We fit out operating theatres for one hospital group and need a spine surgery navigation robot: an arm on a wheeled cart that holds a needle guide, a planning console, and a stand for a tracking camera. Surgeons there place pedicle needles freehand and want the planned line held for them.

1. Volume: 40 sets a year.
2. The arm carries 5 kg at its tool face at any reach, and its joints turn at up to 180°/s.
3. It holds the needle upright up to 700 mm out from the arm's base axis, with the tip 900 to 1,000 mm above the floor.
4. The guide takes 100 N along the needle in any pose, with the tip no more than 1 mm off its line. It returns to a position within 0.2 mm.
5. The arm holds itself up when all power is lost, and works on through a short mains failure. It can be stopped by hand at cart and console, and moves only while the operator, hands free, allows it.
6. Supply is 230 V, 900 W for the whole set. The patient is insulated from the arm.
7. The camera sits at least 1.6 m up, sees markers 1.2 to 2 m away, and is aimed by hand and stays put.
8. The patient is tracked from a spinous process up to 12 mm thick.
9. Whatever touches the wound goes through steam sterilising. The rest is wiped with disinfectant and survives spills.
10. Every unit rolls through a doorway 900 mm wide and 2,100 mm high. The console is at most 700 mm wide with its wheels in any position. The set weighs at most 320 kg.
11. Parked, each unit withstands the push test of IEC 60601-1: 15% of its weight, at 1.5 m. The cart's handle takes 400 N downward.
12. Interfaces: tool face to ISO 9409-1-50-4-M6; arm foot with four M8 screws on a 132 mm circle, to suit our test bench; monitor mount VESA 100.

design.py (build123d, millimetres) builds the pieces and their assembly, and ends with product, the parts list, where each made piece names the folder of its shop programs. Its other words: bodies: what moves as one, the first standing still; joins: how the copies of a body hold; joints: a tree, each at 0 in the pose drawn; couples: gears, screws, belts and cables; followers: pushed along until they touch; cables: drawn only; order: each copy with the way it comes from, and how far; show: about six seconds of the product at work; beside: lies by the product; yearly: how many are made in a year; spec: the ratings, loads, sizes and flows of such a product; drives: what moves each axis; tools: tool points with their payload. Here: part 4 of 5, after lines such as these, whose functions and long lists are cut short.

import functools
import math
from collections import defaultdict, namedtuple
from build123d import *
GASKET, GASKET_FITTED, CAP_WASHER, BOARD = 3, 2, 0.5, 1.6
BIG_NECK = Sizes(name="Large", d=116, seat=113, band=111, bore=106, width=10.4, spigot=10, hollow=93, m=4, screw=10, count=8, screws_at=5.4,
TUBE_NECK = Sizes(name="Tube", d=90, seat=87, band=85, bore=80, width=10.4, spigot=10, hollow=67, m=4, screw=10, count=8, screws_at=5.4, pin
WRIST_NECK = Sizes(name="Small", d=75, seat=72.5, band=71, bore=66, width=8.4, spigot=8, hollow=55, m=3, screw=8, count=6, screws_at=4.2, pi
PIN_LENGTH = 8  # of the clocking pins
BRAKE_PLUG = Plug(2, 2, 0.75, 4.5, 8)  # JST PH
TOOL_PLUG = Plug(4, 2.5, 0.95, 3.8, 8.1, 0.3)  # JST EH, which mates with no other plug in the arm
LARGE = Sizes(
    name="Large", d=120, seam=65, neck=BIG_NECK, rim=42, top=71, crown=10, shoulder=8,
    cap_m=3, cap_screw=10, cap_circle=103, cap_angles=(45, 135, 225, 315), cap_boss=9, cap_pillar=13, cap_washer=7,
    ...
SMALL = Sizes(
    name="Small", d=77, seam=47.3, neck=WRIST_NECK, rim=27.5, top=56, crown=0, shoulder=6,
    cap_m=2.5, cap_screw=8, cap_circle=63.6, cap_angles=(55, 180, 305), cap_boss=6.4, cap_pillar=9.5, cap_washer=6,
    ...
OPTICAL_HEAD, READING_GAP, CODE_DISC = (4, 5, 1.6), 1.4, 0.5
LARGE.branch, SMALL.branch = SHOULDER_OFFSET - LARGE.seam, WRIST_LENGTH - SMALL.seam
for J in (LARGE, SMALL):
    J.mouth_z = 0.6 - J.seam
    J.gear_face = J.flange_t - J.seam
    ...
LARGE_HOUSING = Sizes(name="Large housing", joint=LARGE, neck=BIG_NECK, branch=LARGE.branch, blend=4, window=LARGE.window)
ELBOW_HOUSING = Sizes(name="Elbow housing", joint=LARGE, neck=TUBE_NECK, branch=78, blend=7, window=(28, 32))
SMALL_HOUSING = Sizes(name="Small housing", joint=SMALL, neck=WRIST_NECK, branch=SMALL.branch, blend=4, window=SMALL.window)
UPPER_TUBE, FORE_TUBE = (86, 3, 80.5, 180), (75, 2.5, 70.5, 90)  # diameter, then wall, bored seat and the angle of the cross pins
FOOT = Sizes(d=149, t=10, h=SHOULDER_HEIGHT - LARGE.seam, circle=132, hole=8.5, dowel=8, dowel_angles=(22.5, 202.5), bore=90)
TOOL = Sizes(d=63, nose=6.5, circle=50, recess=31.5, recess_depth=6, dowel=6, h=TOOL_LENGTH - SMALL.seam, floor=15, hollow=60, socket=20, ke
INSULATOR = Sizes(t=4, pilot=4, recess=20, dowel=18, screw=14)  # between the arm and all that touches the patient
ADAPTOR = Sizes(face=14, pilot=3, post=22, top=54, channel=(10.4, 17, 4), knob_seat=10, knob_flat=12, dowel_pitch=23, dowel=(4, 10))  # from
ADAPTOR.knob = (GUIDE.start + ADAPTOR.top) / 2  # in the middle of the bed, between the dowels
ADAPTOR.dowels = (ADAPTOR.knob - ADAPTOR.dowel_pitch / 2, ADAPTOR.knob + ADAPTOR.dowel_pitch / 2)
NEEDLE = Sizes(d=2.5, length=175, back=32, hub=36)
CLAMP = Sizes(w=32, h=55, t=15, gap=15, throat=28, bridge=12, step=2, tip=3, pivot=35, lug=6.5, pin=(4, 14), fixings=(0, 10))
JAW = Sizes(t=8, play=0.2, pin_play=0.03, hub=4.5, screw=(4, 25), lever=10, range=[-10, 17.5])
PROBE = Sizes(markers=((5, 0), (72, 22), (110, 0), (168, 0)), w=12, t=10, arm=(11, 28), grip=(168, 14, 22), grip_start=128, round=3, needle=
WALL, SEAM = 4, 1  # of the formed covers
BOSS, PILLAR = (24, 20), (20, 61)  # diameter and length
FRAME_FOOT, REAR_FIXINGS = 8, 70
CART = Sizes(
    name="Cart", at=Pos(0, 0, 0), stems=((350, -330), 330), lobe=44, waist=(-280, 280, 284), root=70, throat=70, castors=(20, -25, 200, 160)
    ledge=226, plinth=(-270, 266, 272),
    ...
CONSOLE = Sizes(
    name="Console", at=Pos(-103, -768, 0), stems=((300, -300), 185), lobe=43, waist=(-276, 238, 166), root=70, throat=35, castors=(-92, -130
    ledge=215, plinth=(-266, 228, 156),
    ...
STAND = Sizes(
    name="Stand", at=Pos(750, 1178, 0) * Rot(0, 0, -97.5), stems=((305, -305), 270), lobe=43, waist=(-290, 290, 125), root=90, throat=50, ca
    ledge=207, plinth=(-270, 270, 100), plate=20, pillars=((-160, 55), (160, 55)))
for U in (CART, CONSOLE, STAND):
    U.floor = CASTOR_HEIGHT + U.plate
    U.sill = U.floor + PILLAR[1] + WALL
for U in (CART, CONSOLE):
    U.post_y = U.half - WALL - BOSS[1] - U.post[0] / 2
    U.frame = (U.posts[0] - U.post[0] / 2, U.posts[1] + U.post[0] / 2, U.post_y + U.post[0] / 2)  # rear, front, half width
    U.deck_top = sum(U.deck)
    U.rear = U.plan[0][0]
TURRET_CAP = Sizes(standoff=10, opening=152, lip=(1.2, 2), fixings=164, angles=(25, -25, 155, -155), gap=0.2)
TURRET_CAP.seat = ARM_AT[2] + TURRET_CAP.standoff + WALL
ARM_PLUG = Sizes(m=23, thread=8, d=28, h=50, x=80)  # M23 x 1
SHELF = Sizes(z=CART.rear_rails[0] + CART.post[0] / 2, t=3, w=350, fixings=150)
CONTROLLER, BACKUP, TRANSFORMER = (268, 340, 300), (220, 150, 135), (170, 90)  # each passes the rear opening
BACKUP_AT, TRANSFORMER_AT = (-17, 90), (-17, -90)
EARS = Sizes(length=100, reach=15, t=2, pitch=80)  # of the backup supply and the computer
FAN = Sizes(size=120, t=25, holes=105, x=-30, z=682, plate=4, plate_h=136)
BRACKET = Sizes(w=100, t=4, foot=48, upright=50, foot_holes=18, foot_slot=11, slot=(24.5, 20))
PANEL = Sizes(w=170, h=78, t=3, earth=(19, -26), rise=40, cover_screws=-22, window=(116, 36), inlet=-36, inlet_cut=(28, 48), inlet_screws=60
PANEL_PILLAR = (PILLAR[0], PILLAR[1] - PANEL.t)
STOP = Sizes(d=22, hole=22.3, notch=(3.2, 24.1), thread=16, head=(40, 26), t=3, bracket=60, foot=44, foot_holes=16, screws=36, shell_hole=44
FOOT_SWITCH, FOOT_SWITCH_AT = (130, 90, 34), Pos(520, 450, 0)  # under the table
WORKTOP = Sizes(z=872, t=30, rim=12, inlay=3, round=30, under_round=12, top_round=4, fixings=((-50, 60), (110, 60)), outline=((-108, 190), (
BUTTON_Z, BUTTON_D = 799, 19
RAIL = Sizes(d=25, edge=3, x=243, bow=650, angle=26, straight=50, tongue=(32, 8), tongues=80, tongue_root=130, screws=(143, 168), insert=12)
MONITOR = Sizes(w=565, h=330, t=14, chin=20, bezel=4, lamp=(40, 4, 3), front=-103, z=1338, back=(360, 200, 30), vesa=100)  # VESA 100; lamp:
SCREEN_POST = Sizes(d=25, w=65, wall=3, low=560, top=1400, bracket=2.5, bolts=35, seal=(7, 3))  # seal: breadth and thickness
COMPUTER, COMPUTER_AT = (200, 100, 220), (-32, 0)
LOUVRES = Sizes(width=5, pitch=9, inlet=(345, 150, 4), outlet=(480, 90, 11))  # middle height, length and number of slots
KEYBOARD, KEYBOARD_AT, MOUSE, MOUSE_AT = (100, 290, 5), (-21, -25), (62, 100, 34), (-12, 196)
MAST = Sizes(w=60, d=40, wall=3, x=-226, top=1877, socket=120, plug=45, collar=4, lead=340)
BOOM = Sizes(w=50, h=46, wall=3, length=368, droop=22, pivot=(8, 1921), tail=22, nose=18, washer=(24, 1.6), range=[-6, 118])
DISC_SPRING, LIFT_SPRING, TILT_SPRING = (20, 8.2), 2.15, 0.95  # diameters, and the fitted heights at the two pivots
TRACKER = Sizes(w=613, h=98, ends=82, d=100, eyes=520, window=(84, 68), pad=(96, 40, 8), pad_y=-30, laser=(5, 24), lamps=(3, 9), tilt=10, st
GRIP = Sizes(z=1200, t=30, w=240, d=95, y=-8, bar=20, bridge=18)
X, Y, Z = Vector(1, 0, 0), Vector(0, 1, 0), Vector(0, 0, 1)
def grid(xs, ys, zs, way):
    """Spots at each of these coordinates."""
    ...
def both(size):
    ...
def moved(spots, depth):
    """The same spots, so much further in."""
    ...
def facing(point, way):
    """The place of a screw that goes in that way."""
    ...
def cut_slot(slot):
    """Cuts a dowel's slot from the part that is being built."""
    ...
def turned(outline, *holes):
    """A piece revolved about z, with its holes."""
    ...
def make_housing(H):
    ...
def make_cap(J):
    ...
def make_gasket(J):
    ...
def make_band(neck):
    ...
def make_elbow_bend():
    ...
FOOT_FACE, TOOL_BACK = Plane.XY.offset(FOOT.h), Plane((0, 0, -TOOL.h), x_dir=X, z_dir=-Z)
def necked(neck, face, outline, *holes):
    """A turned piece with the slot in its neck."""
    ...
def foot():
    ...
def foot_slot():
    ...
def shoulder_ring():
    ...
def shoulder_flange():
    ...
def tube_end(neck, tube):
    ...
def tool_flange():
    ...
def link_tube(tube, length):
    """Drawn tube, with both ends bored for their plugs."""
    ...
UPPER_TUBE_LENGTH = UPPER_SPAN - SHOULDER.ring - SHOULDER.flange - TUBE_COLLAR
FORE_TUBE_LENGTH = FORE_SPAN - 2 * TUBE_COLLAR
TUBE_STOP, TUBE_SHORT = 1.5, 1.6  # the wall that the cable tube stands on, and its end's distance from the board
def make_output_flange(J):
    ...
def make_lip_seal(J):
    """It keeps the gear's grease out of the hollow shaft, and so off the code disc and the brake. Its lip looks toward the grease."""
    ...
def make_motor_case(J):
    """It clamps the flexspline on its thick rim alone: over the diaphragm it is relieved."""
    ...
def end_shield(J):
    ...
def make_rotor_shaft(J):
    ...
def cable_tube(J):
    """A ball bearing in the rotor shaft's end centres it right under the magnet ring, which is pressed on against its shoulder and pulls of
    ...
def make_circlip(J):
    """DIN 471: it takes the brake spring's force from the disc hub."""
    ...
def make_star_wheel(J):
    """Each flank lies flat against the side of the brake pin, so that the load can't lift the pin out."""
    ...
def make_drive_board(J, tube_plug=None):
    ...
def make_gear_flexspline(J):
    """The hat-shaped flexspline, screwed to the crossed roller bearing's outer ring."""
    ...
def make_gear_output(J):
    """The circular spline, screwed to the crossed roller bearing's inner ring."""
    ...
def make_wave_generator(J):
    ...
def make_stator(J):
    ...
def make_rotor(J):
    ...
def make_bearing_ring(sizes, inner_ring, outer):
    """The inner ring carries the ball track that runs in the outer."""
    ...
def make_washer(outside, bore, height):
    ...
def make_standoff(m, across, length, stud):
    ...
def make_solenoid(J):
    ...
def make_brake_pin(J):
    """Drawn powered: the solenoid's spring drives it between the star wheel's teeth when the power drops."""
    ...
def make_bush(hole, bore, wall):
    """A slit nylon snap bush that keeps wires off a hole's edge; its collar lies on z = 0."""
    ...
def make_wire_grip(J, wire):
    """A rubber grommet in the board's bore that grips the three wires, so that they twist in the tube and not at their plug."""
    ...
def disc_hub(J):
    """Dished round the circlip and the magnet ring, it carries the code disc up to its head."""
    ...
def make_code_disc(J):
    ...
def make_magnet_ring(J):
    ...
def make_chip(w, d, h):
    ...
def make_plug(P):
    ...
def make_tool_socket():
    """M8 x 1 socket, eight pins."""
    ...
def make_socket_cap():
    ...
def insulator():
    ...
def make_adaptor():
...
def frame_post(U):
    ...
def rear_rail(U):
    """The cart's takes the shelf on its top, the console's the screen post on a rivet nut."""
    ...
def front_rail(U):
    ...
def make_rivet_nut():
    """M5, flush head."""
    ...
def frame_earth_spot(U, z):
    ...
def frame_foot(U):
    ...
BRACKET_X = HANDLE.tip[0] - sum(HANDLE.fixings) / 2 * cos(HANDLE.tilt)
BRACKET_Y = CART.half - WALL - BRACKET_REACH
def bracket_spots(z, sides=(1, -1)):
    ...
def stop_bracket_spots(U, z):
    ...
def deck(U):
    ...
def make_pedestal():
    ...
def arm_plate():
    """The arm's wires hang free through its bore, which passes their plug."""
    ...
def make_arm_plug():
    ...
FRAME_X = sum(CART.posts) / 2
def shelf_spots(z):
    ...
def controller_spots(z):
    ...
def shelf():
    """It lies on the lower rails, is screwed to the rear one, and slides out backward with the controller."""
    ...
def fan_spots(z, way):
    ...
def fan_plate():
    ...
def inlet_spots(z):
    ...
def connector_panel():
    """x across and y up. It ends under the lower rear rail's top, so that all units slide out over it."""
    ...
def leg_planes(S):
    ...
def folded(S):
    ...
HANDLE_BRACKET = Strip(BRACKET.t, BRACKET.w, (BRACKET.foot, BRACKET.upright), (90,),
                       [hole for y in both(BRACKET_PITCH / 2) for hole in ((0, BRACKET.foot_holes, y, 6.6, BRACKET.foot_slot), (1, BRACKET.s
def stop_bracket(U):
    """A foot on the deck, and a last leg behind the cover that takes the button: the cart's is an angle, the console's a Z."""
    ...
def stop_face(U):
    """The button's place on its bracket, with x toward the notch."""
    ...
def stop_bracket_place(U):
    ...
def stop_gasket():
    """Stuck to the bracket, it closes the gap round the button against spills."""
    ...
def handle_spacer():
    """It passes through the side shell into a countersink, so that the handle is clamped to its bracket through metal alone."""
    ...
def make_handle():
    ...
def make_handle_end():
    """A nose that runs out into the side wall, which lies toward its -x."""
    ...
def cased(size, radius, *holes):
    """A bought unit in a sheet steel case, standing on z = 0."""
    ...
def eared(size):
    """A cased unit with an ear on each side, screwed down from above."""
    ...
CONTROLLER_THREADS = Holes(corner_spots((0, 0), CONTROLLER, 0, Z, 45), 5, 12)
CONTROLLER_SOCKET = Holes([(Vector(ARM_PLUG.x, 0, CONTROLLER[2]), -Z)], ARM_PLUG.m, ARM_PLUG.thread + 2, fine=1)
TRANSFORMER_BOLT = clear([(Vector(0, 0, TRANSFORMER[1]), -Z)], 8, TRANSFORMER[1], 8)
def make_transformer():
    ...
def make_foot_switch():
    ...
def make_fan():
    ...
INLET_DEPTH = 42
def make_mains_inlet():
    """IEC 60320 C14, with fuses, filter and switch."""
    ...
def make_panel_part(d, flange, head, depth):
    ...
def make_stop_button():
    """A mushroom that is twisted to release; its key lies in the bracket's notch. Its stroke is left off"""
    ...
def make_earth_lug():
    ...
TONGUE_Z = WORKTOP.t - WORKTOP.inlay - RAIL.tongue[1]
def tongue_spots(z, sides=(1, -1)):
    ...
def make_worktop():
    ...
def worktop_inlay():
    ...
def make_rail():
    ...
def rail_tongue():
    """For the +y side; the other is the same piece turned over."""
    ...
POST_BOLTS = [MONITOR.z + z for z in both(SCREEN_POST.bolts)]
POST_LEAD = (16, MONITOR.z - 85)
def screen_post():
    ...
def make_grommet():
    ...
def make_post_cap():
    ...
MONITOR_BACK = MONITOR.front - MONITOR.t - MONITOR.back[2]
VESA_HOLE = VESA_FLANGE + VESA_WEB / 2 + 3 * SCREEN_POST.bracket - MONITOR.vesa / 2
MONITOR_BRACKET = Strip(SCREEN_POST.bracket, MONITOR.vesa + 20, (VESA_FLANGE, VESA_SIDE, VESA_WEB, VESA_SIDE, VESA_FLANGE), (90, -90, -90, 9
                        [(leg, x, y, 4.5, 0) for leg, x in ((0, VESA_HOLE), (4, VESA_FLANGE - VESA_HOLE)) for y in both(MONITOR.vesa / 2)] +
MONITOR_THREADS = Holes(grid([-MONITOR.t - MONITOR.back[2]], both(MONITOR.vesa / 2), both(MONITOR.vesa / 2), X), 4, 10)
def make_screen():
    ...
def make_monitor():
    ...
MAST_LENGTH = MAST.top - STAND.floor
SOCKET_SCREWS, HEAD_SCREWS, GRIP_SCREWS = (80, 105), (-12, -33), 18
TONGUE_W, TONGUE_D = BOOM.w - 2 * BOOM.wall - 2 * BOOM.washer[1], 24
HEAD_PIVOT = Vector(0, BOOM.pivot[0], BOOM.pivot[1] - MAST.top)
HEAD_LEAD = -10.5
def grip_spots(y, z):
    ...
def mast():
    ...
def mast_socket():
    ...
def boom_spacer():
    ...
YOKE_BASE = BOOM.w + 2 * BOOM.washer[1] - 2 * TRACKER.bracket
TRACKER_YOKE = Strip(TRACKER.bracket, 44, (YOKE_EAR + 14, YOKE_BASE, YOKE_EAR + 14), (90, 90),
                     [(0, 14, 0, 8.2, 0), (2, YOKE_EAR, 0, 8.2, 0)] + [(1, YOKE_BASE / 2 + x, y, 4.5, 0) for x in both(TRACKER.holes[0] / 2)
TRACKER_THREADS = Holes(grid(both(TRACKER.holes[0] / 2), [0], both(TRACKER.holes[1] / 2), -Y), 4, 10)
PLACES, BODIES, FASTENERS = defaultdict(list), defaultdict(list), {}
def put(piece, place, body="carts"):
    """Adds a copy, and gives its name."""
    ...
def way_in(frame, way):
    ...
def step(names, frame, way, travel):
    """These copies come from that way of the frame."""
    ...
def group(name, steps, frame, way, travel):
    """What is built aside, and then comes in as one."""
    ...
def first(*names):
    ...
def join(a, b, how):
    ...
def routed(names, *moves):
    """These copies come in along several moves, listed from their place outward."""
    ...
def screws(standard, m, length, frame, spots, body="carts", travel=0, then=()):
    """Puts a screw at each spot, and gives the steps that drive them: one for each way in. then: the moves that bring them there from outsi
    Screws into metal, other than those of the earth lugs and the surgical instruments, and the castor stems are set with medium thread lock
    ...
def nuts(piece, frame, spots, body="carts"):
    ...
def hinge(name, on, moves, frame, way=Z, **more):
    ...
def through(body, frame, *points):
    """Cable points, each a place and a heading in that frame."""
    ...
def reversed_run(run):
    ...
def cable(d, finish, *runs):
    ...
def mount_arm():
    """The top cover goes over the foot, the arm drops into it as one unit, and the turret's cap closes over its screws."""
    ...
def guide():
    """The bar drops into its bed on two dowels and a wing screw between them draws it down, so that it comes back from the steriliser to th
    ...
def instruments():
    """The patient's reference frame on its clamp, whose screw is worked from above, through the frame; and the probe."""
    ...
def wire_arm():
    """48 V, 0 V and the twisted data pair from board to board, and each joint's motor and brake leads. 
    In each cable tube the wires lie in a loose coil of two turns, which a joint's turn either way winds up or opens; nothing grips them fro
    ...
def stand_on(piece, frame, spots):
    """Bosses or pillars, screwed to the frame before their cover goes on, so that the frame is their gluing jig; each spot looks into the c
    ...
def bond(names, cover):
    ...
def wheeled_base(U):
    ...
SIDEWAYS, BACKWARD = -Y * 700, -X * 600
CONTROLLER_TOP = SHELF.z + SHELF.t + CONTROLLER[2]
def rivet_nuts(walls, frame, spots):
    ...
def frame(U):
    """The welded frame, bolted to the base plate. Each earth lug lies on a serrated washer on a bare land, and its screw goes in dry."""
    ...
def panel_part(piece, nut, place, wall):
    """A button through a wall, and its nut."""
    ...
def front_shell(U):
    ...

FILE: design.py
def stop_button(U):
    """The emergency stop is built on its steel bracket, which takes the blow down to the deck."""
    F, B = U.at, U.at * stop_bracket_place(U)
    bracket, face = put("Stop bracket" if U is CART else "Console stop bracket", B), B * stop_face(U)
    gasket = put("Stop gasket", face)
    join(gasket, bracket, "glue")  # self-adhesive
    button = [first(bracket), step(gasket, face, Z, 10), step(put("Stop button", face), face, Z, STOP_DEPTH + 5), step(put("Stop nut", face * Pos(0, 0, -STOP.t) * Rot(180, 0, 0)), face, -Z, STOP_DEPTH)]
    return [*group(f"{U.name} stop", button, F, Z, 80), *screws("ISO4762", 6, 14, F, stop_bracket_spots(U, U.deck_top + STOP.t))]


def side_shells(U):
    F, steps = U.at, []
    for side, name in ((1, "left"), (-1, "right")):
        spots = lambda xs, y: grid(xs, [side * y], U.side_fixings, Y * side)
        (bosses, stand), cover = stand_on("Boss", F, spots(U.posts, U.half - WALL)), put(f"{U.name} {name} shell", F)
        bond(bosses, cover)
        steps.append(stand)
        for x in U.posts:
            steps += screws("ISO4762", 5, 16, F, spots([x], U.frame[2] - U.post[1]), travel=U.post[0] + 35, then=[BACKWARD])
        if U is CART and side > 0:
            steps += group("Cart left", [first(cover), *panel_part("Power button", "Button nut", facing(*cart_button_spot()), WALL)], F, Y, 120)
        else:
            steps.append(step(cover, F, Y * side, 120))
    return steps


def rear_pillars(U):
    """The lower pair carries the connector panel, the upper the service cover."""
    pillars = [put(piece, U.at * facing(*spot)) for piece, z in zip(("Panel pillar", "Pillar"), U.rear_rails) for spot in rear_spots(U.frame[0], z, X)]
    spots = [spot for z in U.rear_rails[:2] for spot in rear_spots(U.frame[0] + U.post[1], z, -X)]
    return [step(pillars, U.at, -X, 20), *screws("ISO4762", 5, 16, U.at, spots, travel=80, then=[Z * (60 if U is CART else -20), SIDEWAYS])]


def mains_panel(U):
    """The connector panel is screwed to the frame and wired while the back is open. Its earth stud is screwed through the bare thread, with a serrated washer on a bare land under the lug."""
    F, P = U.at, U.at * Plane((U.rear + WALL + PANEL.t, 0, panel_level(U)), x_dir=-Y, z_dir=-X).location
    panel = [first(put("Connector panel", P)), step(put("Mains inlet", P), P, Z, 50), *screws("ISO4762", 3, 6, P, inlet_spots(PANEL.t + 3))]
    for piece, nut, y in (("Link socket", "Socket nut", 0), ("Safety socket", "Safety socket nut", PANEL.safety_y)):
        for x in PANEL.sockets:
            panel += panel_part(piece, nut, P * Pos(x, y, PANEL.t), PANEL.t)
    stud, washer = P * Pos(PANEL.earth), PANEL.washer[1]
    panel += [*screws("ISO7380", 5, 12, stud, [(Z * PANEL.t, -Z)]), step(put("Serrated washer", stud * Pos(0, 0, -washer)), P, -Z, 15),
              step(put("Earth lug", stud * Pos(0, 0, -washer) * Rot(0, 0, -90) * Rot(180, 0, 0)), P, -Z, 15), *nuts("Lock nut M5", stud, [(-Z * (washer + 1), Z)])]
    return [*group(f"{U.name} panel", panel, F, -X, 50), *screws("ISO7380", 5, 12, F, rear_spots(U.rear + WALL, U.rear_rails[0], X))]


def rear_shell(U):
    """The service cover lifts off round the connector panel, and no mains or earth lead passes through it. On the console it carries the fan, on a plug."""
    F, cover = U.at, put(f"{U.name} rear shell", U.at)
    if U is CART:
        steps = [routed(cover, -X * 30, Z * 800)]
    else:
        inside = U.rear + WALL
        steps = group("Console rear", [first(cover), step(put("Fan", F * Plane((inside, -FAN.x, LOUVRES.outlet[0]), x_dir=Y, z_dir=X).location), F, X, 30),
                                       *screws("ISO7380", 4, 35, F, console_fan_spots(U.rear, X)), *nuts("Lock nut M4", F, console_fan_spots(inside + FAN.t, -X))], F, -X, 600)
    return steps + screws("ISO7380", 5, 16, F, rear_spots(U.rear, U.rear_rails[1], X)) + screws("ISO7380", 5, 10, F, rear_spots(U.rear, panel_level(U) + PANEL.cover_screws, X))

def arm_cart():
    """The supplies, the controller and the fans go in last, by the rear opening, so they can be changed with the arm and the other covers on."""
    U, F = CART, CART.at
    steps, fan_places = wheeled_base(U) + frame(U) + front_shell(U) + rear_pillars(U), [Plane((0, side * U.frame[2], FAN.z), x_dir=X, z_dir=Y * side).location for side in (1, -1)]
    for P in fan_places:
        steps += [step(put("Fan plate", P), P, Z, 40), *screws("ISO7380", 4, 8, P, grid(U.posts, both(FAN.holes / 2), [FAN.plate], -Z))]
    steps += stop_button(U) + side_shells(U)

    P = HANDLE_PLANE.location
    handle, ends = put("Handle", P), [put("Handle end", P * Plane((0, side * HANDLE_Y, 0), x_dir=Y * side, z_dir=X).location) for side in (1, -1)]
    for end in ends:
        join(end, handle, "glue")
    steps += group("handle", [first(handle), step(ends, P, X, 20)], P, -X, 230)
    for side in (1, -1):
        inward = -Y * side * 120
        steps += [routed([put("Handle spacer", facing(point, -way)) for point, way in handle_spots(side, U.half - WALL)], inward, Z * 300),
                  routed(put("Handle bracket", Pos(BRACKET_X, side * BRACKET_Y, U.deck_top) * Rot(0, 0, 90 * side)), inward, Z * 300),
                  *screws("ISO4762", 6, 14, F, bracket_spots(U.deck_top + BRACKET.t, (side,)), then=[inward, Z * 300]),
                  *screws("ISO4762", 8, 25, F, handle_spots(side, U.half - WALL - BRACKET.t), travel=110, then=[Z * 300])]

    steps += mount_arm() + guide()

    for P in fan_places:
        steps += [routed(put("Fan", P * Pos(0, 0, -FAN.t)), way_in(P, -Z * 80), -Z * 100, BACKWARD), *screws("ISO4762", 4, 30, P, fan_spots(-FAN.t, Z), travel=70, then=[-Z * 100, BACKWARD])]
    steps += [routed(put("Backup supply", Pos(*BACKUP_AT, U.floor)), Z * 170, BACKWARD), *screws("ISO4762", 5, 12, F, ear_spots(BACKUP_AT, BACKUP, U.floor + EARS.t), travel=170, then=[BACKWARD]),
              routed(put("Isolation transformer", Pos(*TRANSFORMER_AT, U.floor)), Z * 170, BACKWARD),
              *screws("ISO4762", 8, 100, Pos(*TRANSFORMER_AT, U.floor), moved(TRANSFORMER_BOLT.spots, TRANSFORMER_BOLT.step[1]), travel=170, then=[BACKWARD])]
    loaded = [first(put("Shelf", Pos(0, 0, SHELF.z))), step(put("Arm controller", Pos(FRAME_X, 0, SHELF.z + SHELF.t)), F, Z, 20), *screws("ISO7380", 5, 10, F, controller_spots(SHELF.z))]
    steps += [{"group": "controller", "steps": loaded}, routed("@controller", Z * 5, BACKWARD), *screws("ISO4762", 4, 8, F, shelf_spots(SHELF.z + SHELF.t), then=[BACKWARD])]
    steps += [routed(put("Arm plug", Pos(FRAME_X + ARM_PLUG.x, 0, CONTROLLER_TOP)), Z * 15, BACKWARD)]
    return steps + mains_panel(U) + rear_shell(U) + [step(put("Foot switch", FOOT_SWITCH_AT), F, Z, 50)]


def grommet(frame, point, way):
    return step(put("Grommet", frame * facing(point, way)), frame, -way, 10)


def console():
    U, F = CONSOLE, CONSOLE.at
    steps, lid = wheeled_base(U) + frame(U) + front_shell(U) + rear_pillars(U) + stop_button(U), put("Console top", F)
    steps += [step([put("Pillar", F * facing(*spot)) for spot in worktop_spots(U.deck_top, -Z)], F, Z, 20), *screws("ISO4762", 5, 16, F, worktop_spots(U.deck[0], Z)), step(lid, F, Z, 70)]

    post_wall = U.frame[0] - SCREEN_POST.wall
    post, cap = put("Screen post", F * Pos(POST_X, 0, SCREEN_POST.low)), put("Post cap", F * Pos(POST_X, 0, SCREEN_POST.top))
    seal = put("Post seal", F * console_roof(POST_X, 0))
    join(cap, post, "glue"), join(seal, lid, "glue")
    steps += [step(post, F, Z, 330), {"put": [seal], "in_place": "opened"}, step(cap, F, Z, 15), grommet(F, Vector(U.frame[0], *POST_LEAD), -X),
              *screws("ISO4762", 5, 16, F, grid([post_wall], [0], U.rear_rails[1:], X), travel=60)]
    steps += side_shells(U) + [routed(put("Planning computer", F * Pos(*COMPUTER_AT, U.floor)), Z * 155, BACKWARD),
                               *screws("ISO4762", 5, 12, F, ear_spots(COMPUTER_AT, COMPUTER, U.floor + EARS.t), travel=170, then=[BACKWARD])] + mains_panel(U) + rear_shell(U)

    W, level = F * Pos(0, 0, WORKTOP.z), TONGUE_Z + RAIL.tongue[1] / 2
    top, inlay, rail = put("Worktop", W), put("Worktop inlay", W * Pos(0, 0, WORKTOP.t - WORKTOP.inlay)), put("Rail", W * Pos(0, 0, level))
    tongues = [put("Rail tongue", W * Pos(0, 0, level) * Rot(turn, 0, 0) * Pos(0, 0, -RAIL.tongue[1] / 2)) for turn in (0, 180)]
    keyboard, mouse = put("Keyboard", W * Pos(*KEYBOARD_AT, WORKTOP.t)), put("Mouse", W * Pos(*MOUSE_AT, WORKTOP.t) * Rot(0, 0, -35))
    inserts = [put("Insert M5", W * facing(*spot)) for spot in tongue_spots(TONGUE_Z)]
    for a, b, how in ((tongues[0], rail, "weld"), (tongues[1], rail, "weld"), (inlay, top, "glue"), (keyboard, inlay, "rests"), (mouse, inlay, "rests"), *((insert, top, "press") for insert in inserts)):
        join(a, b, how)
    steps += [*group("worktop", [first(top), step(inserts, F, Z, 30)], F, Z, 20), *screws("ISO4762", 5, 35, W, worktop_spots(WORKTOP.t - WORKTOP.inlay - 8, -Z)), *group("rail", [first(rail), step(tongues, F, -X, 20)], F, Z, 30),
              *screws("ISO10642", 5, 20, W, tongue_spots(WORKTOP.t - WORKTOP.inlay)), step(inlay, F, Z, 10)]

    t = SCREEN_POST.bracket
    monitor = F * Pos(MONITOR.front, 0, MONITOR.z)
    steps += [step(put("Monitor bracket", F * Plane((MONITOR_BACK, -MONITOR.vesa / 2 - VESA_HOLE, MONITOR.z), x_dir=Y, z_dir=-X).location), F, X, 20),
              *screws("ISO4762", 5, 12, F, grid([post_wall], [0], POST_BOLTS, X), travel=40), *nuts("Lock nut M5", F, grid([U.frame[0] + t], [0], POST_BOLTS, -X)),
              step([put("Monitor", monitor), put("Screen", monitor)], F, X, 20), *screws("ISO4762", 4, 10, monitor, moved(MONITOR_THREADS.spots, -t))]
    return steps + [step([keyboard, mouse], F, Z, 20)]


MAST_PLACE = STAND.at * Pos(MAST.x, 0, STAND.floor) * Rot(0, 0, 90)
MAST_TOP = MAST_PLACE * Pos(0, 0, MAST_LENGTH)
BOOM_PLACE = MAST_TOP * Pos(HEAD_PIVOT) * Rot(0, 0, -90) * Rot(0, BOOM.droop, 0)
TILT_PLACE = BOOM_PLACE * Pos(BOOM.length, 0, 0) * Rot(0, TRACKER.tilt - BOOM.droop, 0)
TRACKER_PLACE = TILT_PLACE * Pos(TRACKER.stand_off, 0, 0) * Rot(0, 0, 90)


def pivot_bolt(frame, half, length, spring, height, body):
    """The disc springs on both sides set the friction, and keep half of it through 0.45 mm of wear.
    Boom: 2.6 kN and 16 Nm, against the 9 Nm of boom and tracker. Tilt: 500 N and 3 Nm, against the tracker's 1.5 Nm; 11 to 32 N at its face turn it."""
    springs = [step(put(spring, frame * facing(Y * side * half, -Y * side), body), frame, Y * side, 10) for side in (1, -1)]
    out = half + height
    return [*springs, *screws("ISO4762", 8, length, frame, [(Y * out, -Y)], body), *nuts("Lock nut M8", frame, [(-Y * out, Y)], body)]


def tracker_stand():
    M, B, T = MAST_PLACE, BOOM_PLACE, TILT_PLACE
    back, washer, mast = MAST.d / 2, BOOM.washer[1], put("Mast", M)
    across = lambda y: Plane((0, y, 0), z_dir=Y).location
    steps = wheeled_base(STAND) + [step(put("Mast socket", M), M, Z, 80), *screws("ISO4762", 8, 40, M, grid(both(MAST.w / 4), [0], [-STAND.plate], Z)),
                                   step(mast, M, Z, 130), rivet_nuts([mast] * 2, M, grip_spots(back, GRIP.z - STAND.floor)), *screws("ISO7380", 5, 16, M, grid([0], [back], SOCKET_SCREWS, -Y)), grommet(M, Vector(0, back, MAST.lead - STAND.floor), -Y),
                                   step(put("Mast grip", M * Pos(0, 0, GRIP.z - STAND.floor)), M, Y, 60), *screws("ISO4762", 5, 20, M, grip_spots(back + 11, GRIP.z - STAND.floor))]
    head = put("Mast head", MAST_TOP)
    lift_washers = [put("Friction washer", B * across(y)) for y in (TONGUE_W / 2, -TONGUE_W / 2 - washer)]
    boom = put("Boom", B, "boom")
    steps += [step(head, M, Z, 50), *screws("ISO7380", 5, 16, MAST_TOP, grid([0], [back], HEAD_SCREWS, -Y)), step(lift_washers, M, Z, 30), step(boom, B, Z, 60),
              *pivot_bolt(B, BOOM.w / 2, 65, "Conical spring", LIFT_SPRING, "boom")]
    tilt_washers = [put("Friction washer", T * across(y), "boom") for y in (BOOM.w / 2, -BOOM.w / 2 - washer)]
    yoke = put("Tracker yoke", TRACKER_PLACE * Plane((-YOKE_BASE / 2, 0, 0), x_dir=X, z_dir=Y).location * leg_planes(TRACKER_YOKE)[1].location.inverse(), "tracker")
    bar = [put("Tracker", TRACKER_PLACE, "tracker")] + [put("Tracker window", TRACKER_PLACE * Pos(x, -TRACKER.d, 0), "tracker") for x in both(TRACKER.eyes / 2)]
    ear = BOOM.w / 2 + washer + TRACKER.bracket
    steps += [step(put("Boom spacer", T * across(BOOM.wall - BOOM.w / 2), "boom"), B, -Z, 40), step(tilt_washers, B, Z, 40),
              *group("tracker", [first(*bar), step(yoke, TRACKER_PLACE, Y, 20), *screws("ISO4762", 4, 10, TRACKER_PLACE, moved(TRACKER_THREADS.spots, -TRACKER.bracket), "tracker")], T, X, 50),
              *pivot_bolt(T, ear, 75, "Tilt spring", TILT_SPRING, "tracker")]
    hinge("boom lift", "carts", "boom", B, -Y, range=BOOM.range, holds_by=[lift_washers[0], boom])
    hinge("tracker tilt", "boom", "tracker", T, -Y, range=TRACKER.range, holds_by=[tilt_washers[0], yoke])
    return steps


def wire_carts():
    run = lambda U, *points: through("carts", U.at, *points)
    rear, socket_end, safety_end = FRAME_X - CONTROLLER[0] / 2, WALL + SOCKET_DEPTH, WALL + SAFETY_DEPTH
    for U in (CART, CONSOLE):
        z, lug = panel_level(U) - 14, earth_spot(U, U.floor)[0]
        x, y, inside = U.rear + WALL + INLET_DEPTH, -PANEL.inlet, U.rear + WALL + PANEL.t
        load = Vector(TRANSFORMER_AT[0] - TRANSFORMER[0] / 2, TRANSFORMER_AT[1], U.floor + 60) if U is CART else Vector(COMPUTER_AT[0] - COMPUTER[0] / 2, y + 6, z)
        cable(6, "black rubber", run(U, ((x, y + 6, z), X), ((U.frame[0], y + 6, z), X), (load, X)))
        stud = Vector(inside + 3, 18 - PANEL.earth[0], panel_level(U) + PANEL.earth[1])
        cable(3, "green plastic", run(U, ((inside + 9, y - PANEL.inlet_cut[0] / 2, z - 7), -Y), (stud, -Y)))
        cable(3, "green plastic", run(U, ((x, y - 6, z - 6), X), ((U.frame[0] + 10, y - 6, z - 6), X), ((lug.X, 45, U.floor + 30), -Z), (lug + Vector(0, 18, 3), -Y)))
        cable(3, "green plastic", run(U, (lug + Vector(0, 18, 3), Y), ((lug.X - 12, 32, U.floor + 24), -X), ((U.posts[0], 5, U.floor + 24), -Y), (frame_earth_spot(U, U.floor + FRAME_FOOT)[0] + Vector(0, 18, 3), -Y)))
    U, level = CART, panel_level(CART)
    cable(6, "black rubber", run(U, ((TRANSFORMER_AT[0], TRANSFORMER_AT[1] + 50, U.floor + TRANSFORMER[1]), Z), ((BACKUP_AT[0], BACKUP_AT[1] - BACKUP[1] / 2, U.floor + 118), Y)))
    cable(6, "black rubber", run(U, ((BACKUP_AT[0] - BACKUP[0] / 2, 110, 260), -X), ((-200, 110, 260), -X), ((-228, 110, 290), Z), ((-228, 110, 430), Z), ((rear, 110, 470), X)))
    cable(3, "black plastic", run(U, ((BACKUP_AT[0] - BACKUP[0] / 2, 135, 260), -X), ((-200, 135, 260), -X), ((-228, 135, 290), Z), ((-228, 135, 430), Z), ((rear, 135, 470), X)))
    for (point, way), depth, finish in ((stop_spot(U), WALL + GASKET_FITTED + STOP_DEPTH, "yellow plastic"), (cart_button_spot(), BUTTON_DEPTH, "black plastic")):
        y = point.X / 4 + 150
        cable(4, finish, run(U, (point + way * depth, way), ((point.X - 60, y, point.Z), -X), ((U.frame[0], y, U.deck_top + 15), -X), ((U.frame[0] - 20, y, U.deck[0]), -Z), ((rear, y, 770), X), ((rear + 50, y, CONTROLLER_TOP), -Z)))
    for x in PANEL.sockets:
        for d, finish, start, z, over in ((5, "blue plastic", U.rear + socket_end, level, 35), (4, "yellow plastic", U.rear + safety_end, level + PANEL.safety_y, 60)):
            cable(d, finish, run(U, ((start, -x, z), X), ((start + 18, -x, z + 18), Z), ((start + 18, -x, SHELF.z + over - 20), Z), ((start + 38, -x, SHELF.z + over), X), ((rear, -x, SHELF.z + over), X)))
    for side in (1, -1):
        y = side * (U.frame[2] - FAN.t / 2)
        cable(2.5, "black plastic", run(U, ((FAN.x - FAN.size / 2, y, FAN.z), -X), ((FAN.x - FAN.size / 2 - 30, side * (CONTROLLER[1] / 2 - 30), CONTROLLER_TOP), -Z)))

    U, level, back, top = CONSOLE, panel_level(CONSOLE), COMPUTER_AT[0] - COMPUTER[0] / 2, CONSOLE.floor + COMPUTER[2]
    point, way = button_spot()
    for x in PANEL.sockets:
        cable(5, "blue plastic", run(U, ((U.rear + socket_end, -x, level), X), ((back, -x, level), X)))
    cable(2.5, "black plastic", run(U, ((U.rear + WALL + FAN.t, -30, LOUVRES.outlet[0] - FAN.size / 2 + 3), X), ((back + 25, -30, top), -Z)))
    cable(3, "black plastic", run(U, (point + way * BUTTON_DEPTH, way), ((170, 0, 700), -Z), ((40, 0, top), -Z)))
    point, way = stop_spot(U)
    inner = [Vector(U.rear + safety_end, -x, level + PANEL.safety_y) for x in PANEL.sockets]
    down = [((point.X + 15, point.Y, z), -Z) for z in (U.deck[0] - 35, top + 60)]
    cable(4, "yellow plastic", run(U, (stop_seat(U) + way * STOP_DEPTH, way), *down, (inner[0] + Vector(16, 0, 30), -Z), (inner[0] + Vector(16, 0, 16), -Z), (inner[0], -X)))
    cable(4, "yellow plastic", run(U, (inner[1], X), ((inner[0] + inner[1]) / 2 + X * 17, Y), (inner[0], -X)))
    y, z = POST_LEAD
    cable(5, "black rubber", run(U, ((back + 25, y, top), Z), ((POST_X - 5, y, SCREEN_POST.low - 30), Z), ((POST_X - 5, y, z - 18), Z), ((POST_X + 14, y, z), X), ((MONITOR_BACK, y, z), X)))

    outlet = lambda U, k: ((U.rear + WALL - SOCKET_HEAD, -PANEL.sockets[k], panel_level(U)), -X)
    cable(6, "black rubber", run(CONSOLE, outlet(CONSOLE, 0), ((-370, 0, 180), -Z), ((-370, 160, 3), Y)), reversed_run(run(CART, outlet(CART, 1), ((-380, -60, 180), -Z), ((-440, -220, 3), -Y))))
    safety = lambda U, k: ((U.rear + WALL - SOCKET_HEAD, -PANEL.sockets[k], panel_level(U) + PANEL.safety_y), -X)
    cable(5, "light grey plastic", run(CONSOLE, safety(CONSOLE, 0), ((-385, 0, 180), -Z), ((-385, 160, 3), Y)), reversed_run(run(CART, safety(CART, 1), ((-395, -60, 180), -Z), ((-455, -220, 3), -Y))))
    cable(5, "light grey plastic", run(CART, safety(CART, 0), ((-395, 20, 180), -Z), ((-460, 220, 3), Y), ((-460, 330, 3), Y), ((-330, 460, 3), X)), through("carts", FOOT_SWITCH_AT, ((-FOOT_SWITCH[0] / 2 - 60, 0, 3), X), ((-FOOT_SWITCH[0] / 2, 0, 12), X)))
    cable(5, "light grey plastic", run(CART, outlet(CART, 0), ((-380, 20, 180), -Z), ((-440, 220, 3), Y)),
          through("carts", MAST_PLACE, ((-620, 195, 3 - STAND.floor), X), ((-120, 195, 3 - STAND.floor), X), ((0, 125, 60), Z), ((0, MAST.d / 2, MAST.lead - STAND.floor), -Y), ((0, 0, MAST.lead - STAND.floor + 20), Z)),
          through("carts", MAST_TOP, ((0, HEAD_LEAD, -MAST.plug - 10), Z), ((0, HEAD_LEAD, MAST.collar + 5), Z)),
          through("boom", BOOM_PLACE, ((70, 0, 5), X), ((BOOM.length - 90, 0, 0), X)), through("tracker", TRACKER_PLACE, ((0, 30, -30), -Y), ((0, -4, -30), -Y)))


SOCKET_DEPTH, SAFETY_DEPTH, SOCKET_HEAD, STOP_DEPTH, BUTTON_DEPTH = 28, 18, 10, 45, 28
ORDER = arm_cart() + console() + tracker_stand() + instruments()
wire_arm()
wire_carts()


# ================================================================ The pieces
def make_foot():
    with BuildPart() as piece:
        add(necked(BIG_NECK, FOOT_FACE, *foot()))
        cut_slot(foot_slot())
    return piece.part


def make_large_housing():
    return make_housing(LARGE_HOUSING)


def make_elbow_housing():
    return make_housing(ELBOW_HOUSING)


def make_small_housing():
    return make_housing(SMALL_HOUSING)


def make_shoulder_ring():
    return turned(*shoulder_ring())


def make_shoulder_flange():
    return turned(*shoulder_flange())


def make_upper_tube():
    return turned(*link_tube(UPPER_TUBE, UPPER_TUBE_LENGTH))


def make_upper_tube_end():
    return turned(*tube_end(TUBE_NECK, UPPER_TUBE))


def make_forearm_tube():
    return turned(*link_tube(FORE_TUBE, FORE_TUBE_LENGTH))


def make_forearm_tube_end():
    return turned(*tube_end(WRIST_NECK, FORE_TUBE))


def make_tool_flange():
    return necked(WRIST_NECK, TOOL_BACK, *tool_flange())


def make_large_band():
    return make_band(BIG_NECK)


def make_tube_band():
    return make_band(TUBE_NECK)


def make_small_band():
    return make_band(WRIST_NECK)


def make_large_cap():
    return make_cap(LARGE)


def make_large_gasket():
    return make_gasket(LARGE)


def make_large_output_flange():
    return make_output_flange(LARGE)


def make_large_motor_case():
    return make_motor_case(LARGE)


def make_large_end_shield():
    return turned(*end_shield(LARGE))


def make_large_rotor_shaft():
    return make_rotor_shaft(LARGE)


def make_large_cable_tube():
    return turned(cable_tube(LARGE))


def make_large_star_wheel():
    return make_star_wheel(LARGE)


def make_large_drive_board():
    return make_drive_board(LARGE)


def make_elbow_drive_board():
    return make_drive_board(LARGE, SMALL.chain)


def make_large_disc_hub():
    return turned(*disc_hub(LARGE))


def make_small_cap():
    return make_cap(SMALL)


def make_small_gasket():
    return make_gasket(SMALL)


def make_small_output_flange():
    return make_output_flange(SMALL)


def make_small_motor_case():
    return make_motor_case(SMALL)


def make_small_end_shield():
    return turned(*end_shield(SMALL))


def make_small_rotor_shaft():
    return make_rotor_shaft(SMALL)


def make_small_cable_tube():
    return turned(cable_tube(SMALL))


def make_small_star_wheel():
    return make_star_wheel(SMALL)


def make_small_drive_board():
    return make_drive_board(SMALL)


def make_tool_drive_board():
    return make_drive_board(SMALL, TOOL_PLUG)


def make_small_disc_hub():
    return turned(*disc_hub(SMALL))


def make_insulator():
    return turned(*insulator())


def make_guide_adaptor():
    return make_adaptor()


def make_guide_sleeve():
    return turned(*sleeve())


def make_reference_frame():
    return flat_piece(*reference_frame())


def make_cart_base_plate():
    return make_base_plate(CART)


def make_cart_ballast():
    return flat_piece(*ballast())


def make_cart_base_cover():
    return make_base_cover(CART)


def make_console_base_plate():
    return make_base_plate(CONSOLE)


def make_console_base_cover():
    return make_base_cover(CONSOLE)


def make_stand_base_plate():
    return make_base_plate(STAND)


def make_stand_base_cover():
    return make_base_cover(STAND)


def make_cart_lobe_post():
    return make_lobe_post(CART)


def make_console_lobe_post():
    return make_lobe_post(CONSOLE)


def make_stand_lobe_post():
    return make_lobe_post(STAND)


def make_pillar():
    return turned(*spacer(PILLAR))


def make_panel_pillar():
    return turned(*spacer(PANEL_PILLAR))


def make_boss():
    return turned(*spacer(BOSS))


def make_cart_frame_foot():
    return flat_piece(*frame_foot(CART))


def make_cart_post():
    return box_tube(*frame_post(CART))


def make_cart_rear_rail():
    return box_tube(*rear_rail(CART))


def make_cart_front_rail():
    return box_tube(*front_rail(CART))


def make_cart_deck():
    return flat_piece(*deck(CART))


def make_cart_front_shell():
    return make_front_shell(CART)


def make_cart_rear_shell():
    return make_rear_shell(CART)


def make_cart_left_shell():
    return make_side_shell(CART, 1)


def make_cart_right_shell():
    return make_side_shell(CART, -1)


def make_console_frame_foot():
    return flat_piece(*frame_foot(CONSOLE))


def make_console_post():
    return box_tube(*frame_post(CONSOLE))


def make_console_rear_rail():
    return box_tube(*rear_rail(CONSOLE))


def make_console_front_rail():
    return box_tube(*front_rail(CONSOLE))


def make_console_deck():
    return flat_piece(*deck(CONSOLE))


def make_console_front_shell():
    return make_front_shell(CONSOLE)


def make_console_rear_shell():
    return make_rear_shell(CONSOLE)


def make_console_left_shell():
    return make_side_shell(CONSOLE, 1)


def make_console_right_shell():
    return make_side_shell(CONSOLE, -1)


def make_arm_plate():
    return turned(*arm_plate())


def make_shelf():
    return flat_piece(*shelf())


def make_fan_plate():
    return flat_piece(*fan_plate())


def make_handle_bracket():
    return folded(HANDLE_BRACKET)


def make_stop_bracket():
    return folded(stop_bracket(CART))


def make_console_stop_bracket():
    return folded(stop_bracket(CONSOLE))


def make_stop_gasket():
    return flat_piece(*stop_gasket())


def make_connector_panel():
    return flat_piece(*connector_panel())


def make_handle_spacer():
    return turned(handle_spacer())


def make_worktop_inlay():
    return flat_piece(*worktop_inlay())


def make_rail_tongue():
    return flat_piece(*rail_tongue())


def make_screen_post():
    return box_tube(*screen_post())


def make_post_seal():
    return flat_piece(*post_seal())


def make_monitor_bracket():
    return folded(MONITOR_BRACKET)


def make_mast_socket():
    return flat_piece(*mast_socket())


def make_mast():
    return box_tube(*mast())


def make_boom_spacer():
    return turned(*boom_spacer())


def make_tracker_yoke():
    return folded(TRACKER_YOKE)


def copies(name, piece):
    return [place * piece for place in PLACES[name]]


if __name__ == "__main__":
    assembly = Compound(children=[
        *copies("Foot", make_foot()),  # Foot
        *copies("Large housing", make_large_housing()),  # Large housing
        *copies("Elbow housing", make_elbow_housing()),  # Elbow housing
        *copies("Small housing", make_small_housing()),  # Small housing
        *copies("Elbow bend", make_elbow_bend()),  # Elbow bend
        *copies("Shoulder ring", make_shoulder_ring()),  # Shoulder ring
        *copies("Shoulder flange", make_shoulder_flange()),  # Shoulder flange
        *copies("Upper tube", make_upper_tube()),  # Upper tube
        *copies("Upper tube end", make_upper_tube_end()),  # Upper tube end
        *copies("Forearm tube", make_forearm_tube()),  # Forearm tube
        *copies("Forearm tube end", make_forearm_tube_end()),  # Forearm tube end
        *copies("Tool flange", make_tool_flange()),  # Tool flange
        *copies("Large band", make_large_band()),  # Large band
        *copies("Tube band", make_tube_band()),  # Tube band
        *copies("Small band", make_small_band()),  # Small band
        *copies("Large cap", make_large_cap()),  # Large cap
        *copies("Large gasket", make_large_gasket()),  # Large gasket
        *copies("Large output flange", make_large_output_flange()),  # Large output flange
        *copies("Large motor case", make_large_motor_case()),  # Large motor case
        *copies("Large end shield", make_large_end_shield()),  # Large end shield
        *copies("Large rotor shaft", make_large_rotor_shaft()),  # Large rotor shaft
        *copies("Large cable tube", make_large_cable_tube()),  # Large cable tube
        *copies("Large star wheel", make_large_star_wheel()),  # Large star wheel
        *copies("Large drive board", make_large_drive_board()),  # Large drive board
        *copies("Elbow drive board", make_elbow_drive_board()),  # Elbow drive board
        *copies("Large disc hub", make_large_disc_hub()),  # Large disc hub
        *copies("Large flexspline", make_gear_flexspline(LARGE)),  # Large flexspline
        *copies("Large circular spline", make_gear_output(LARGE)),  # Large circular spline
        *copies("Large wave generator", make_wave_generator(LARGE)),  # Large wave generator
        *copies("Large stator", make_stator(LARGE)),  # Large stator
        *copies("Large rotor", make_rotor(LARGE)),  # Large rotor
        *copies("Large bearing outer ring", make_bearing_ring(LARGE.bearing_sizes, LARGE.inner_ring, True)),  # Large bearing outer ring
        *copies("Large bearing inner ring", make_bearing_ring(LARGE.bearing_sizes, LARGE.inner_ring, False)),  # Large bearing inner ring
        *copies("Large bearing spring", make_washer(LARGE.bearing_sizes[1] - 0.4, LARGE.lip_bore, 1)),  # Large bearing spring
        *copies("Large brake spring", make_washer(LARGE.spring_d, LARGE.shaft_end + 0.6, LARGE.spring)),  # Large brake spring
        *copies("Large brake solenoid", make_solenoid(LARGE)),  # Large brake solenoid
        *copies("Large brake pin", make_brake_pin(LARGE)),  # Large brake pin
        *copies("Large circlip", make_circlip(LARGE)),  # Large circlip
        *copies("Large lead bush", make_bush(LARGE.lead_hole, LARGE.lead_hole - 1.1, LARGE.shield_top - LARGE.rear_bearing)),  # Large lead bush
        *copies("Large tube bush", make_bush(*LARGE.bush, TUBE_STOP)),  # Large tube bush
        *copies("Large wire grip", make_wire_grip(LARGE, LARGE.wire)),  # Large wire grip
        *copies("Elbow wire grip", make_wire_grip(LARGE, SMALL.wire)),  # Elbow wire grip
        *copies("Large sealing washer", make_washer(LARGE.cap_washer, LARGE.cap_m + 0.2, CAP_WASHER)),  # Large sealing washer
        *copies("Large code disc", make_code_disc(LARGE)),  # Large code disc
        *copies("Large magnet ring", make_magnet_ring(LARGE)),  # Large magnet ring
        *copies("Large optical head", make_chip(*OPTICAL_HEAD)),  # Large optical head
        *copies("Large standoff", make_standoff(LARGE.post_m, LARGE.post_af, LARGE.board - LARGE.shield_top, LARGE.post_stud)),  # Large standoff
        *copies("Large chain plug", make_plug(LARGE.chain)),  # Large chain plug
        *copies("Large motor plug", make_plug(LARGE.motor)),  # Large motor plug
        *copies("Large dowel", make_dowel(*LARGE.dowel)),  # Large dowel
        *copies("Large diamond pin", make_diamond_pin(*LARGE.dowel)),  # Large diamond pin

        *copies("Large seal", make_o_ring(*LARGE.seal)),  # Large seal
        *copies("Large lip seal", make_lip_seal(LARGE)),  # Large lip seal
        *copies("Large steady outer ring", make_bearing_ring(LARGE.steady, LARGE.steady_ring, True)),  # Large steady outer ring
        *copies("Large steady inner ring", make_bearing_ring(LARGE.steady, LARGE.steady_ring, False)),  # Large steady inner ring
        *copies("Small cap", make_small_cap()),  # Small cap
        *copies("Small gasket", make_small_gasket()),  # Small gasket
        *copies("Small output flange", make_small_output_flange()),  # Small output flange
        *copies("Small motor case", make_small_motor_case()),  # Small motor case
        *copies("Small end shield", make_small_end_shield()),  # Small end shield
        *copies("Small rotor shaft", make_small_rotor_shaft()),  # Small rotor shaft
        *copies("Small cable tube", make_small_cable_tube()),  # Small cable tube
        *copies("Small star wheel", make_small_star_wheel()),  # Small star wheel
        *copies("Small drive board", make_small_drive_board()),  # Small drive board
        *copies("Tool drive board", make_tool_drive_board()),  # Tool drive board
        *copies("Small disc hub", make_small_disc_hub()),  # Small disc hub
        *copies("Small flexspline", make_gear_flexspline(SMALL)),  # Small flexspline
        *copies("Small circular spline", make_gear_output(SMALL)),  # Small circular spline
        *copies("Small wave generator", make_wave_generator(SMALL)),  # Small wave generator
        *copies("Small stator", make_stator(SMALL)),  # Small stator
        *copies("Small rotor", make_rotor(SMALL)),  # Small rotor
        *copies("Small bearing outer ring", make_bearing_ring(SMALL.bearing_sizes, SMALL.inner_ring, True)),  # Small bearing outer ring
        *copies("Small bearing inner ring", make_bearing_ring(SMALL.bearing_sizes, SMALL.inner_ring, False)),  # Small bearing inner ring
        *copies("Small bearing spring", make_washer(SMALL.bearing_sizes[1] - 0.4, SMALL.lip_bore, 1)),  # Small bearing spring
        *copies("Small brake spring", make_washer(SMALL.spring_d, SMALL.shaft_end + 0.6, SMALL.spring)),  # Small brake spring
        *copies("Small brake solenoid", make_solenoid(SMALL)),  # Small brake solenoid
        *copies("Small brake pin", make_brake_pin(SMALL)),  # Small brake pin
        *copies("Small circlip", make_circlip(SMALL)),  # Small circlip
        *copies("Small lead bush", make_bush(SMALL.lead_hole, SMALL.lead_hole - 1.1, SMALL.shield_top - SMALL.rear_bearing)),  # Small lead bush
        *copies("Small tube bush", make_bush(*SMALL.bush, TUBE_STOP)),  # Small tube bush
        *copies("Small wire grip", make_wire_grip(SMALL, SMALL.wire)),  # Small wire grip
        *copies("Small sealing washer", make_washer(SMALL.cap_washer, SMALL.cap_m + 0.2, CAP_WASHER)),  # Small sealing washer
        *copies("Small code disc", make_code_disc(SMALL)),  # Small code disc
        *copies("Small magnet ring", make_magnet_ring(SMALL)),  # Small magnet ring
        *copies("Small optical head", make_chip(*OPTICAL_HEAD)),  # Small optical head
        *copies("Small standoff", make_standoff(SMALL.post_m, SMALL.post_af, SMALL.board - SMALL.shield_top, SMALL.post_stud)),  # Small standoff
        *copies("Small chain plug", make_plug(SMALL.chain)),  # Small chain plug
        *copies("Small motor plug", make_plug(SMALL.motor)),  # Small motor plug
        *copies("Small dowel", make_dowel(*SMALL.dowel)),  # Small dowel
        *copies("Small diamond pin", make_diamond_pin(*SMALL.dowel)),  # Small diamond pin
        *copies("Small seal", make_o_ring(*SMALL.seal)),  # Small seal
        *copies("Small lip seal", make_lip_seal(SMALL)),  # Small lip seal
        *copies("Small steady outer ring", make_bearing_ring(SMALL.steady, SMALL.steady_ring, True)),  # Small steady outer ring
        *copies("Small steady inner ring", make_bearing_ring(SMALL.steady, SMALL.steady_ring, False)),  # Small steady inner ring
        *copies("Magnetic head", make_chip(3.5, 4, 1.3)),  # Magnetic head
        *copies("Brake plug", make_plug(BRAKE_PLUG)),  # Brake plug
        *copies("Tool plug", make_plug(TOOL_PLUG)),  # Tool plug
        *copies("Foot dowel", make_dowel(FOOT.dowel, 18)),  # Foot dowel
        *copies("Clocking pin 4", make_dowel(BIG_NECK.pin, PIN_LENGTH)),  # Clocking pin 4
        *copies("Clocking pin 3", make_dowel(WRIST_NECK.pin, PIN_LENGTH)),  # Clocking pin 3
        *copies("Tool dowel", make_dowel(TOOL.dowel, INSULATOR.dowel)),  # Tool dowel
        *copies("Tool socket", make_tool_socket()),  # Tool socket
        *copies("Socket cap", make_socket_cap()),  # Socket cap
        *copies("Insulator", make_insulator()),  # Insulator
        *copies("Insulating screw", make_screw("ISO4762", 6, INSULATOR.screw)),  # Insulating screw
        *copies("Guide adaptor", make_guide_adaptor()),  # Guide adaptor
        *copies("Guide bar", make_guide_bar()),  # Guide bar
        *copies("Guide dowel", make_dowel(*ADAPTOR.dowel)),  # Guide dowel
        *copies("Guide knob", make_guide_knob()),  # Guide knob
        *copies("Guide sleeve", make_guide_sleeve()),  # Guide sleeve
        *copies("Thumb screw", make_thumb_screw()),  # Thumb screw
        *copies("Bone needle", make_needle(NEEDLE.length, NEEDLE.back)),  # Bone needle
        *copies("Needle hub", make_needle_hub()),  # Needle hub
        *copies("Reference frame", make_reference_frame()),  # Reference frame
        *copies("Bone clamp", make_bone_clamp()),  # Bone clamp
        *copies("Clamp jaw", make_clamp_jaw()),  # Clamp jaw
        *copies("Clamp pin", make_dowel(*CLAMP.pin)),  # Clamp pin
        *copies("Clamp screw", make_screw("ISO4762", *JAW.screw)),  # Clamp screw
        *copies("Frame screw", make_screw("ISO10642", 3, 10)),  # Frame screw
        *copies("Probe", make_probe()),  # Probe
        *copies("Probe needle", make_needle(PROBE.needle + PROBE.socket, PROBE.socket)),  # Probe needle
        *copies("Marker", make_marker()),  # Marker
        *copies("Castor stem", make_castor_stem()),  # Castor stem
        *copies("Castor body", make_castor_body()),  # Castor body
        *copies("Castor wheels", make_castor_wheels()),  # Castor wheels
        *copies("Castor tyre", make_castor_tyre()),  # Castor tyre
        *copies("Castor pedal", make_castor_pedal()),  # Castor pedal
        *copies("Ribbed pedal", make_ribbed_pedal()),  # Ribbed pedal
        *copies("Cart base plate", make_cart_base_plate()),  # Cart base plate
        *copies("Cart ballast", make_cart_ballast()),  # Cart ballast
        *copies("Cart base cover", make_cart_base_cover()),  # Cart base cover
        *copies("Console base plate", make_console_base_plate()),  # Console base plate
        *copies("Console base cover", make_console_base_cover()),  # Console base cover
        *copies("Stand base plate", make_stand_base_plate()),  # Stand base plate
        *copies("Stand base cover", make_stand_base_cover()),  # Stand base cover
        *copies("Cart lobe post", make_cart_lobe_post()),  # Cart lobe post
        *copies("Console lobe post", make_console_lobe_post()),  # Console lobe post
        *copies("Stand lobe post", make_stand_lobe_post()),  # Stand lobe post
        *copies("Pillar", make_pillar()),  # Pillar
        *copies("Panel pillar", make_panel_pillar()),  # Panel pillar
        *copies("Boss", make_boss()),  # Boss
        *copies("Cart frame foot", make_cart_frame_foot()),  # Cart frame foot
        *copies("Cart post", make_cart_post()),  # Cart post
        *copies("Cart rear rail", make_cart_rear_rail()),  # Cart rear rail
        *copies("Cart front rail", make_cart_front_rail()),  # Cart front rail
        *copies("Cart deck", make_cart_deck()),  # Cart deck
        *copies("Cart front shell", make_cart_front_shell()),  # Cart front shell
        *copies("Cart rear shell", make_cart_rear_shell()),  # Cart rear shell
        *copies("Cart left shell", make_cart_left_shell()),  # Cart left shell
        *copies("Cart right shell", make_cart_right_shell()),  # Cart right shell
        *copies("Console frame foot", make_console_frame_foot()),  # Console frame foot
        *copies("Console post", make_console_post()),  # Console post
        *copies("Console rear rail", make_console_rear_rail()),  # Console rear rail
        *copies("Console front rail", make_console_front_rail()),  # Console front rail
        *copies("Console deck", make_console_deck()),  # Console deck
        *copies("Console front shell", make_console_front_shell()),  # Console front shell
        *copies("Console rear shell", make_console_rear_shell()),  # Console rear shell
        *copies("Console left shell", make_console_left_shell()),  # Console left shell
        *copies("Console right shell", make_console_right_shell()),  # Console right shell
        *copies("Pedestal", make_pedestal()),  # Pedestal
        *copies("Arm plate", make_arm_plate()),  # Arm plate
        *copies("Shelf", make_shelf()),  # Shelf
        *copies("Fan plate", make_fan_plate()),  # Fan plate
        *copies("Handle bracket", make_handle_bracket()),  # Handle bracket
        *copies("Stop bracket", make_stop_bracket()),  # Stop bracket
        *copies("Console stop bracket", make_console_stop_bracket()),  # Console stop bracket
        *copies("Stop gasket", make_stop_gasket()),  # Stop gasket
        *copies("Connector panel", make_connector_panel()),  # Connector panel
        *copies("Top cover", make_top_cover()),  # Top cover
        *copies("Turret cap", make_turret_cap()),  # Turret cap
        *copies("Handle", make_handle()),  # Handle
        *copies("Handle spacer", make_handle_spacer()),  # Handle spacer
        *copies("Handle end", make_handle_end()),  # Handle end
        *copies("Cover standoff", make_standoff(5, 8, TURRET_CAP.standoff, 8)),  # Cover standoff
        *copies("Arm controller", cased(CONTROLLER, 8, CONTROLLER_THREADS, CONTROLLER_SOCKET)),  # Arm controller
        *copies("Backup supply", eared(BACKUP)),  # Backup supply
        *copies("Isolation transformer", make_transformer()),  # Isolation transformer
        *copies("Fan", make_fan()),  # Fan
        *copies("Mains inlet", make_mains_inlet()),  # Mains inlet
        *copies("Link socket", make_panel_part(PANEL.socket_d, 27, (22, SOCKET_HEAD - 2), SOCKET_DEPTH)),  # Link socket
        *copies("Socket nut", make_nut(PANEL.socket_d, 24, 5)),  # Socket nut
        *copies("Safety socket", make_panel_part(PANEL.safety_d, 16, (14, SOCKET_HEAD - 2), SAFETY_DEPTH)),  # Safety socket
        *copies("Safety socket nut", make_nut(PANEL.safety_d, 15, 3)),  # Safety socket nut
        *copies("Foot switch", make_foot_switch()),  # Foot switch
        *copies("Stop button", make_stop_button()),  # Stop button
        *copies("Stop nut", make_nut(STOP.d, 27, 6)),  # Stop nut
        *copies("Power button", make_panel_part(BUTTON_D, 23, (15, 1), BUTTON_DEPTH)),  # Power button
        *copies("Button nut", make_nut(BUTTON_D, 22, 3)),  # Button nut
        *copies("Grommet", make_grommet()),  # Grommet
        *copies("Arm plug", make_arm_plug()),  # Arm plug
        *copies("Rivet nut", make_rivet_nut()),  # Rivet nut
        *copies("Earth lug", make_earth_lug()),  # Earth lug
        *copies("Serrated washer", make_washer(PANEL.washer[0], 5.3, PANEL.washer[1])),  # Serrated washer
        *copies("Console top", make_console_top()),  # Console top
        *copies("Worktop", make_worktop()),  # Worktop
        *copies("Insert M5", make_insert(5, RAIL.insert)),  # Insert M5
        *copies("Worktop inlay", make_worktop_inlay()),  # Worktop inlay
        *copies("Rail", make_rail()),  # Rail
        *copies("Rail tongue", make_rail_tongue()),  # Rail tongue
        *copies("Screen post", make_screen_post()),  # Screen post
        *copies("Post cap", make_post_cap()),  # Post cap
        *copies("Post seal", make_post_seal()),  # Post seal
        *copies("Monitor bracket", make_monitor_bracket()),  # Monitor bracket
        *copies("Monitor", make_monitor()),  # Monitor
        *copies("Screen", make_screen()),  # Screen
        *copies("Planning computer", eared(COMPUTER)),  # Planning computer
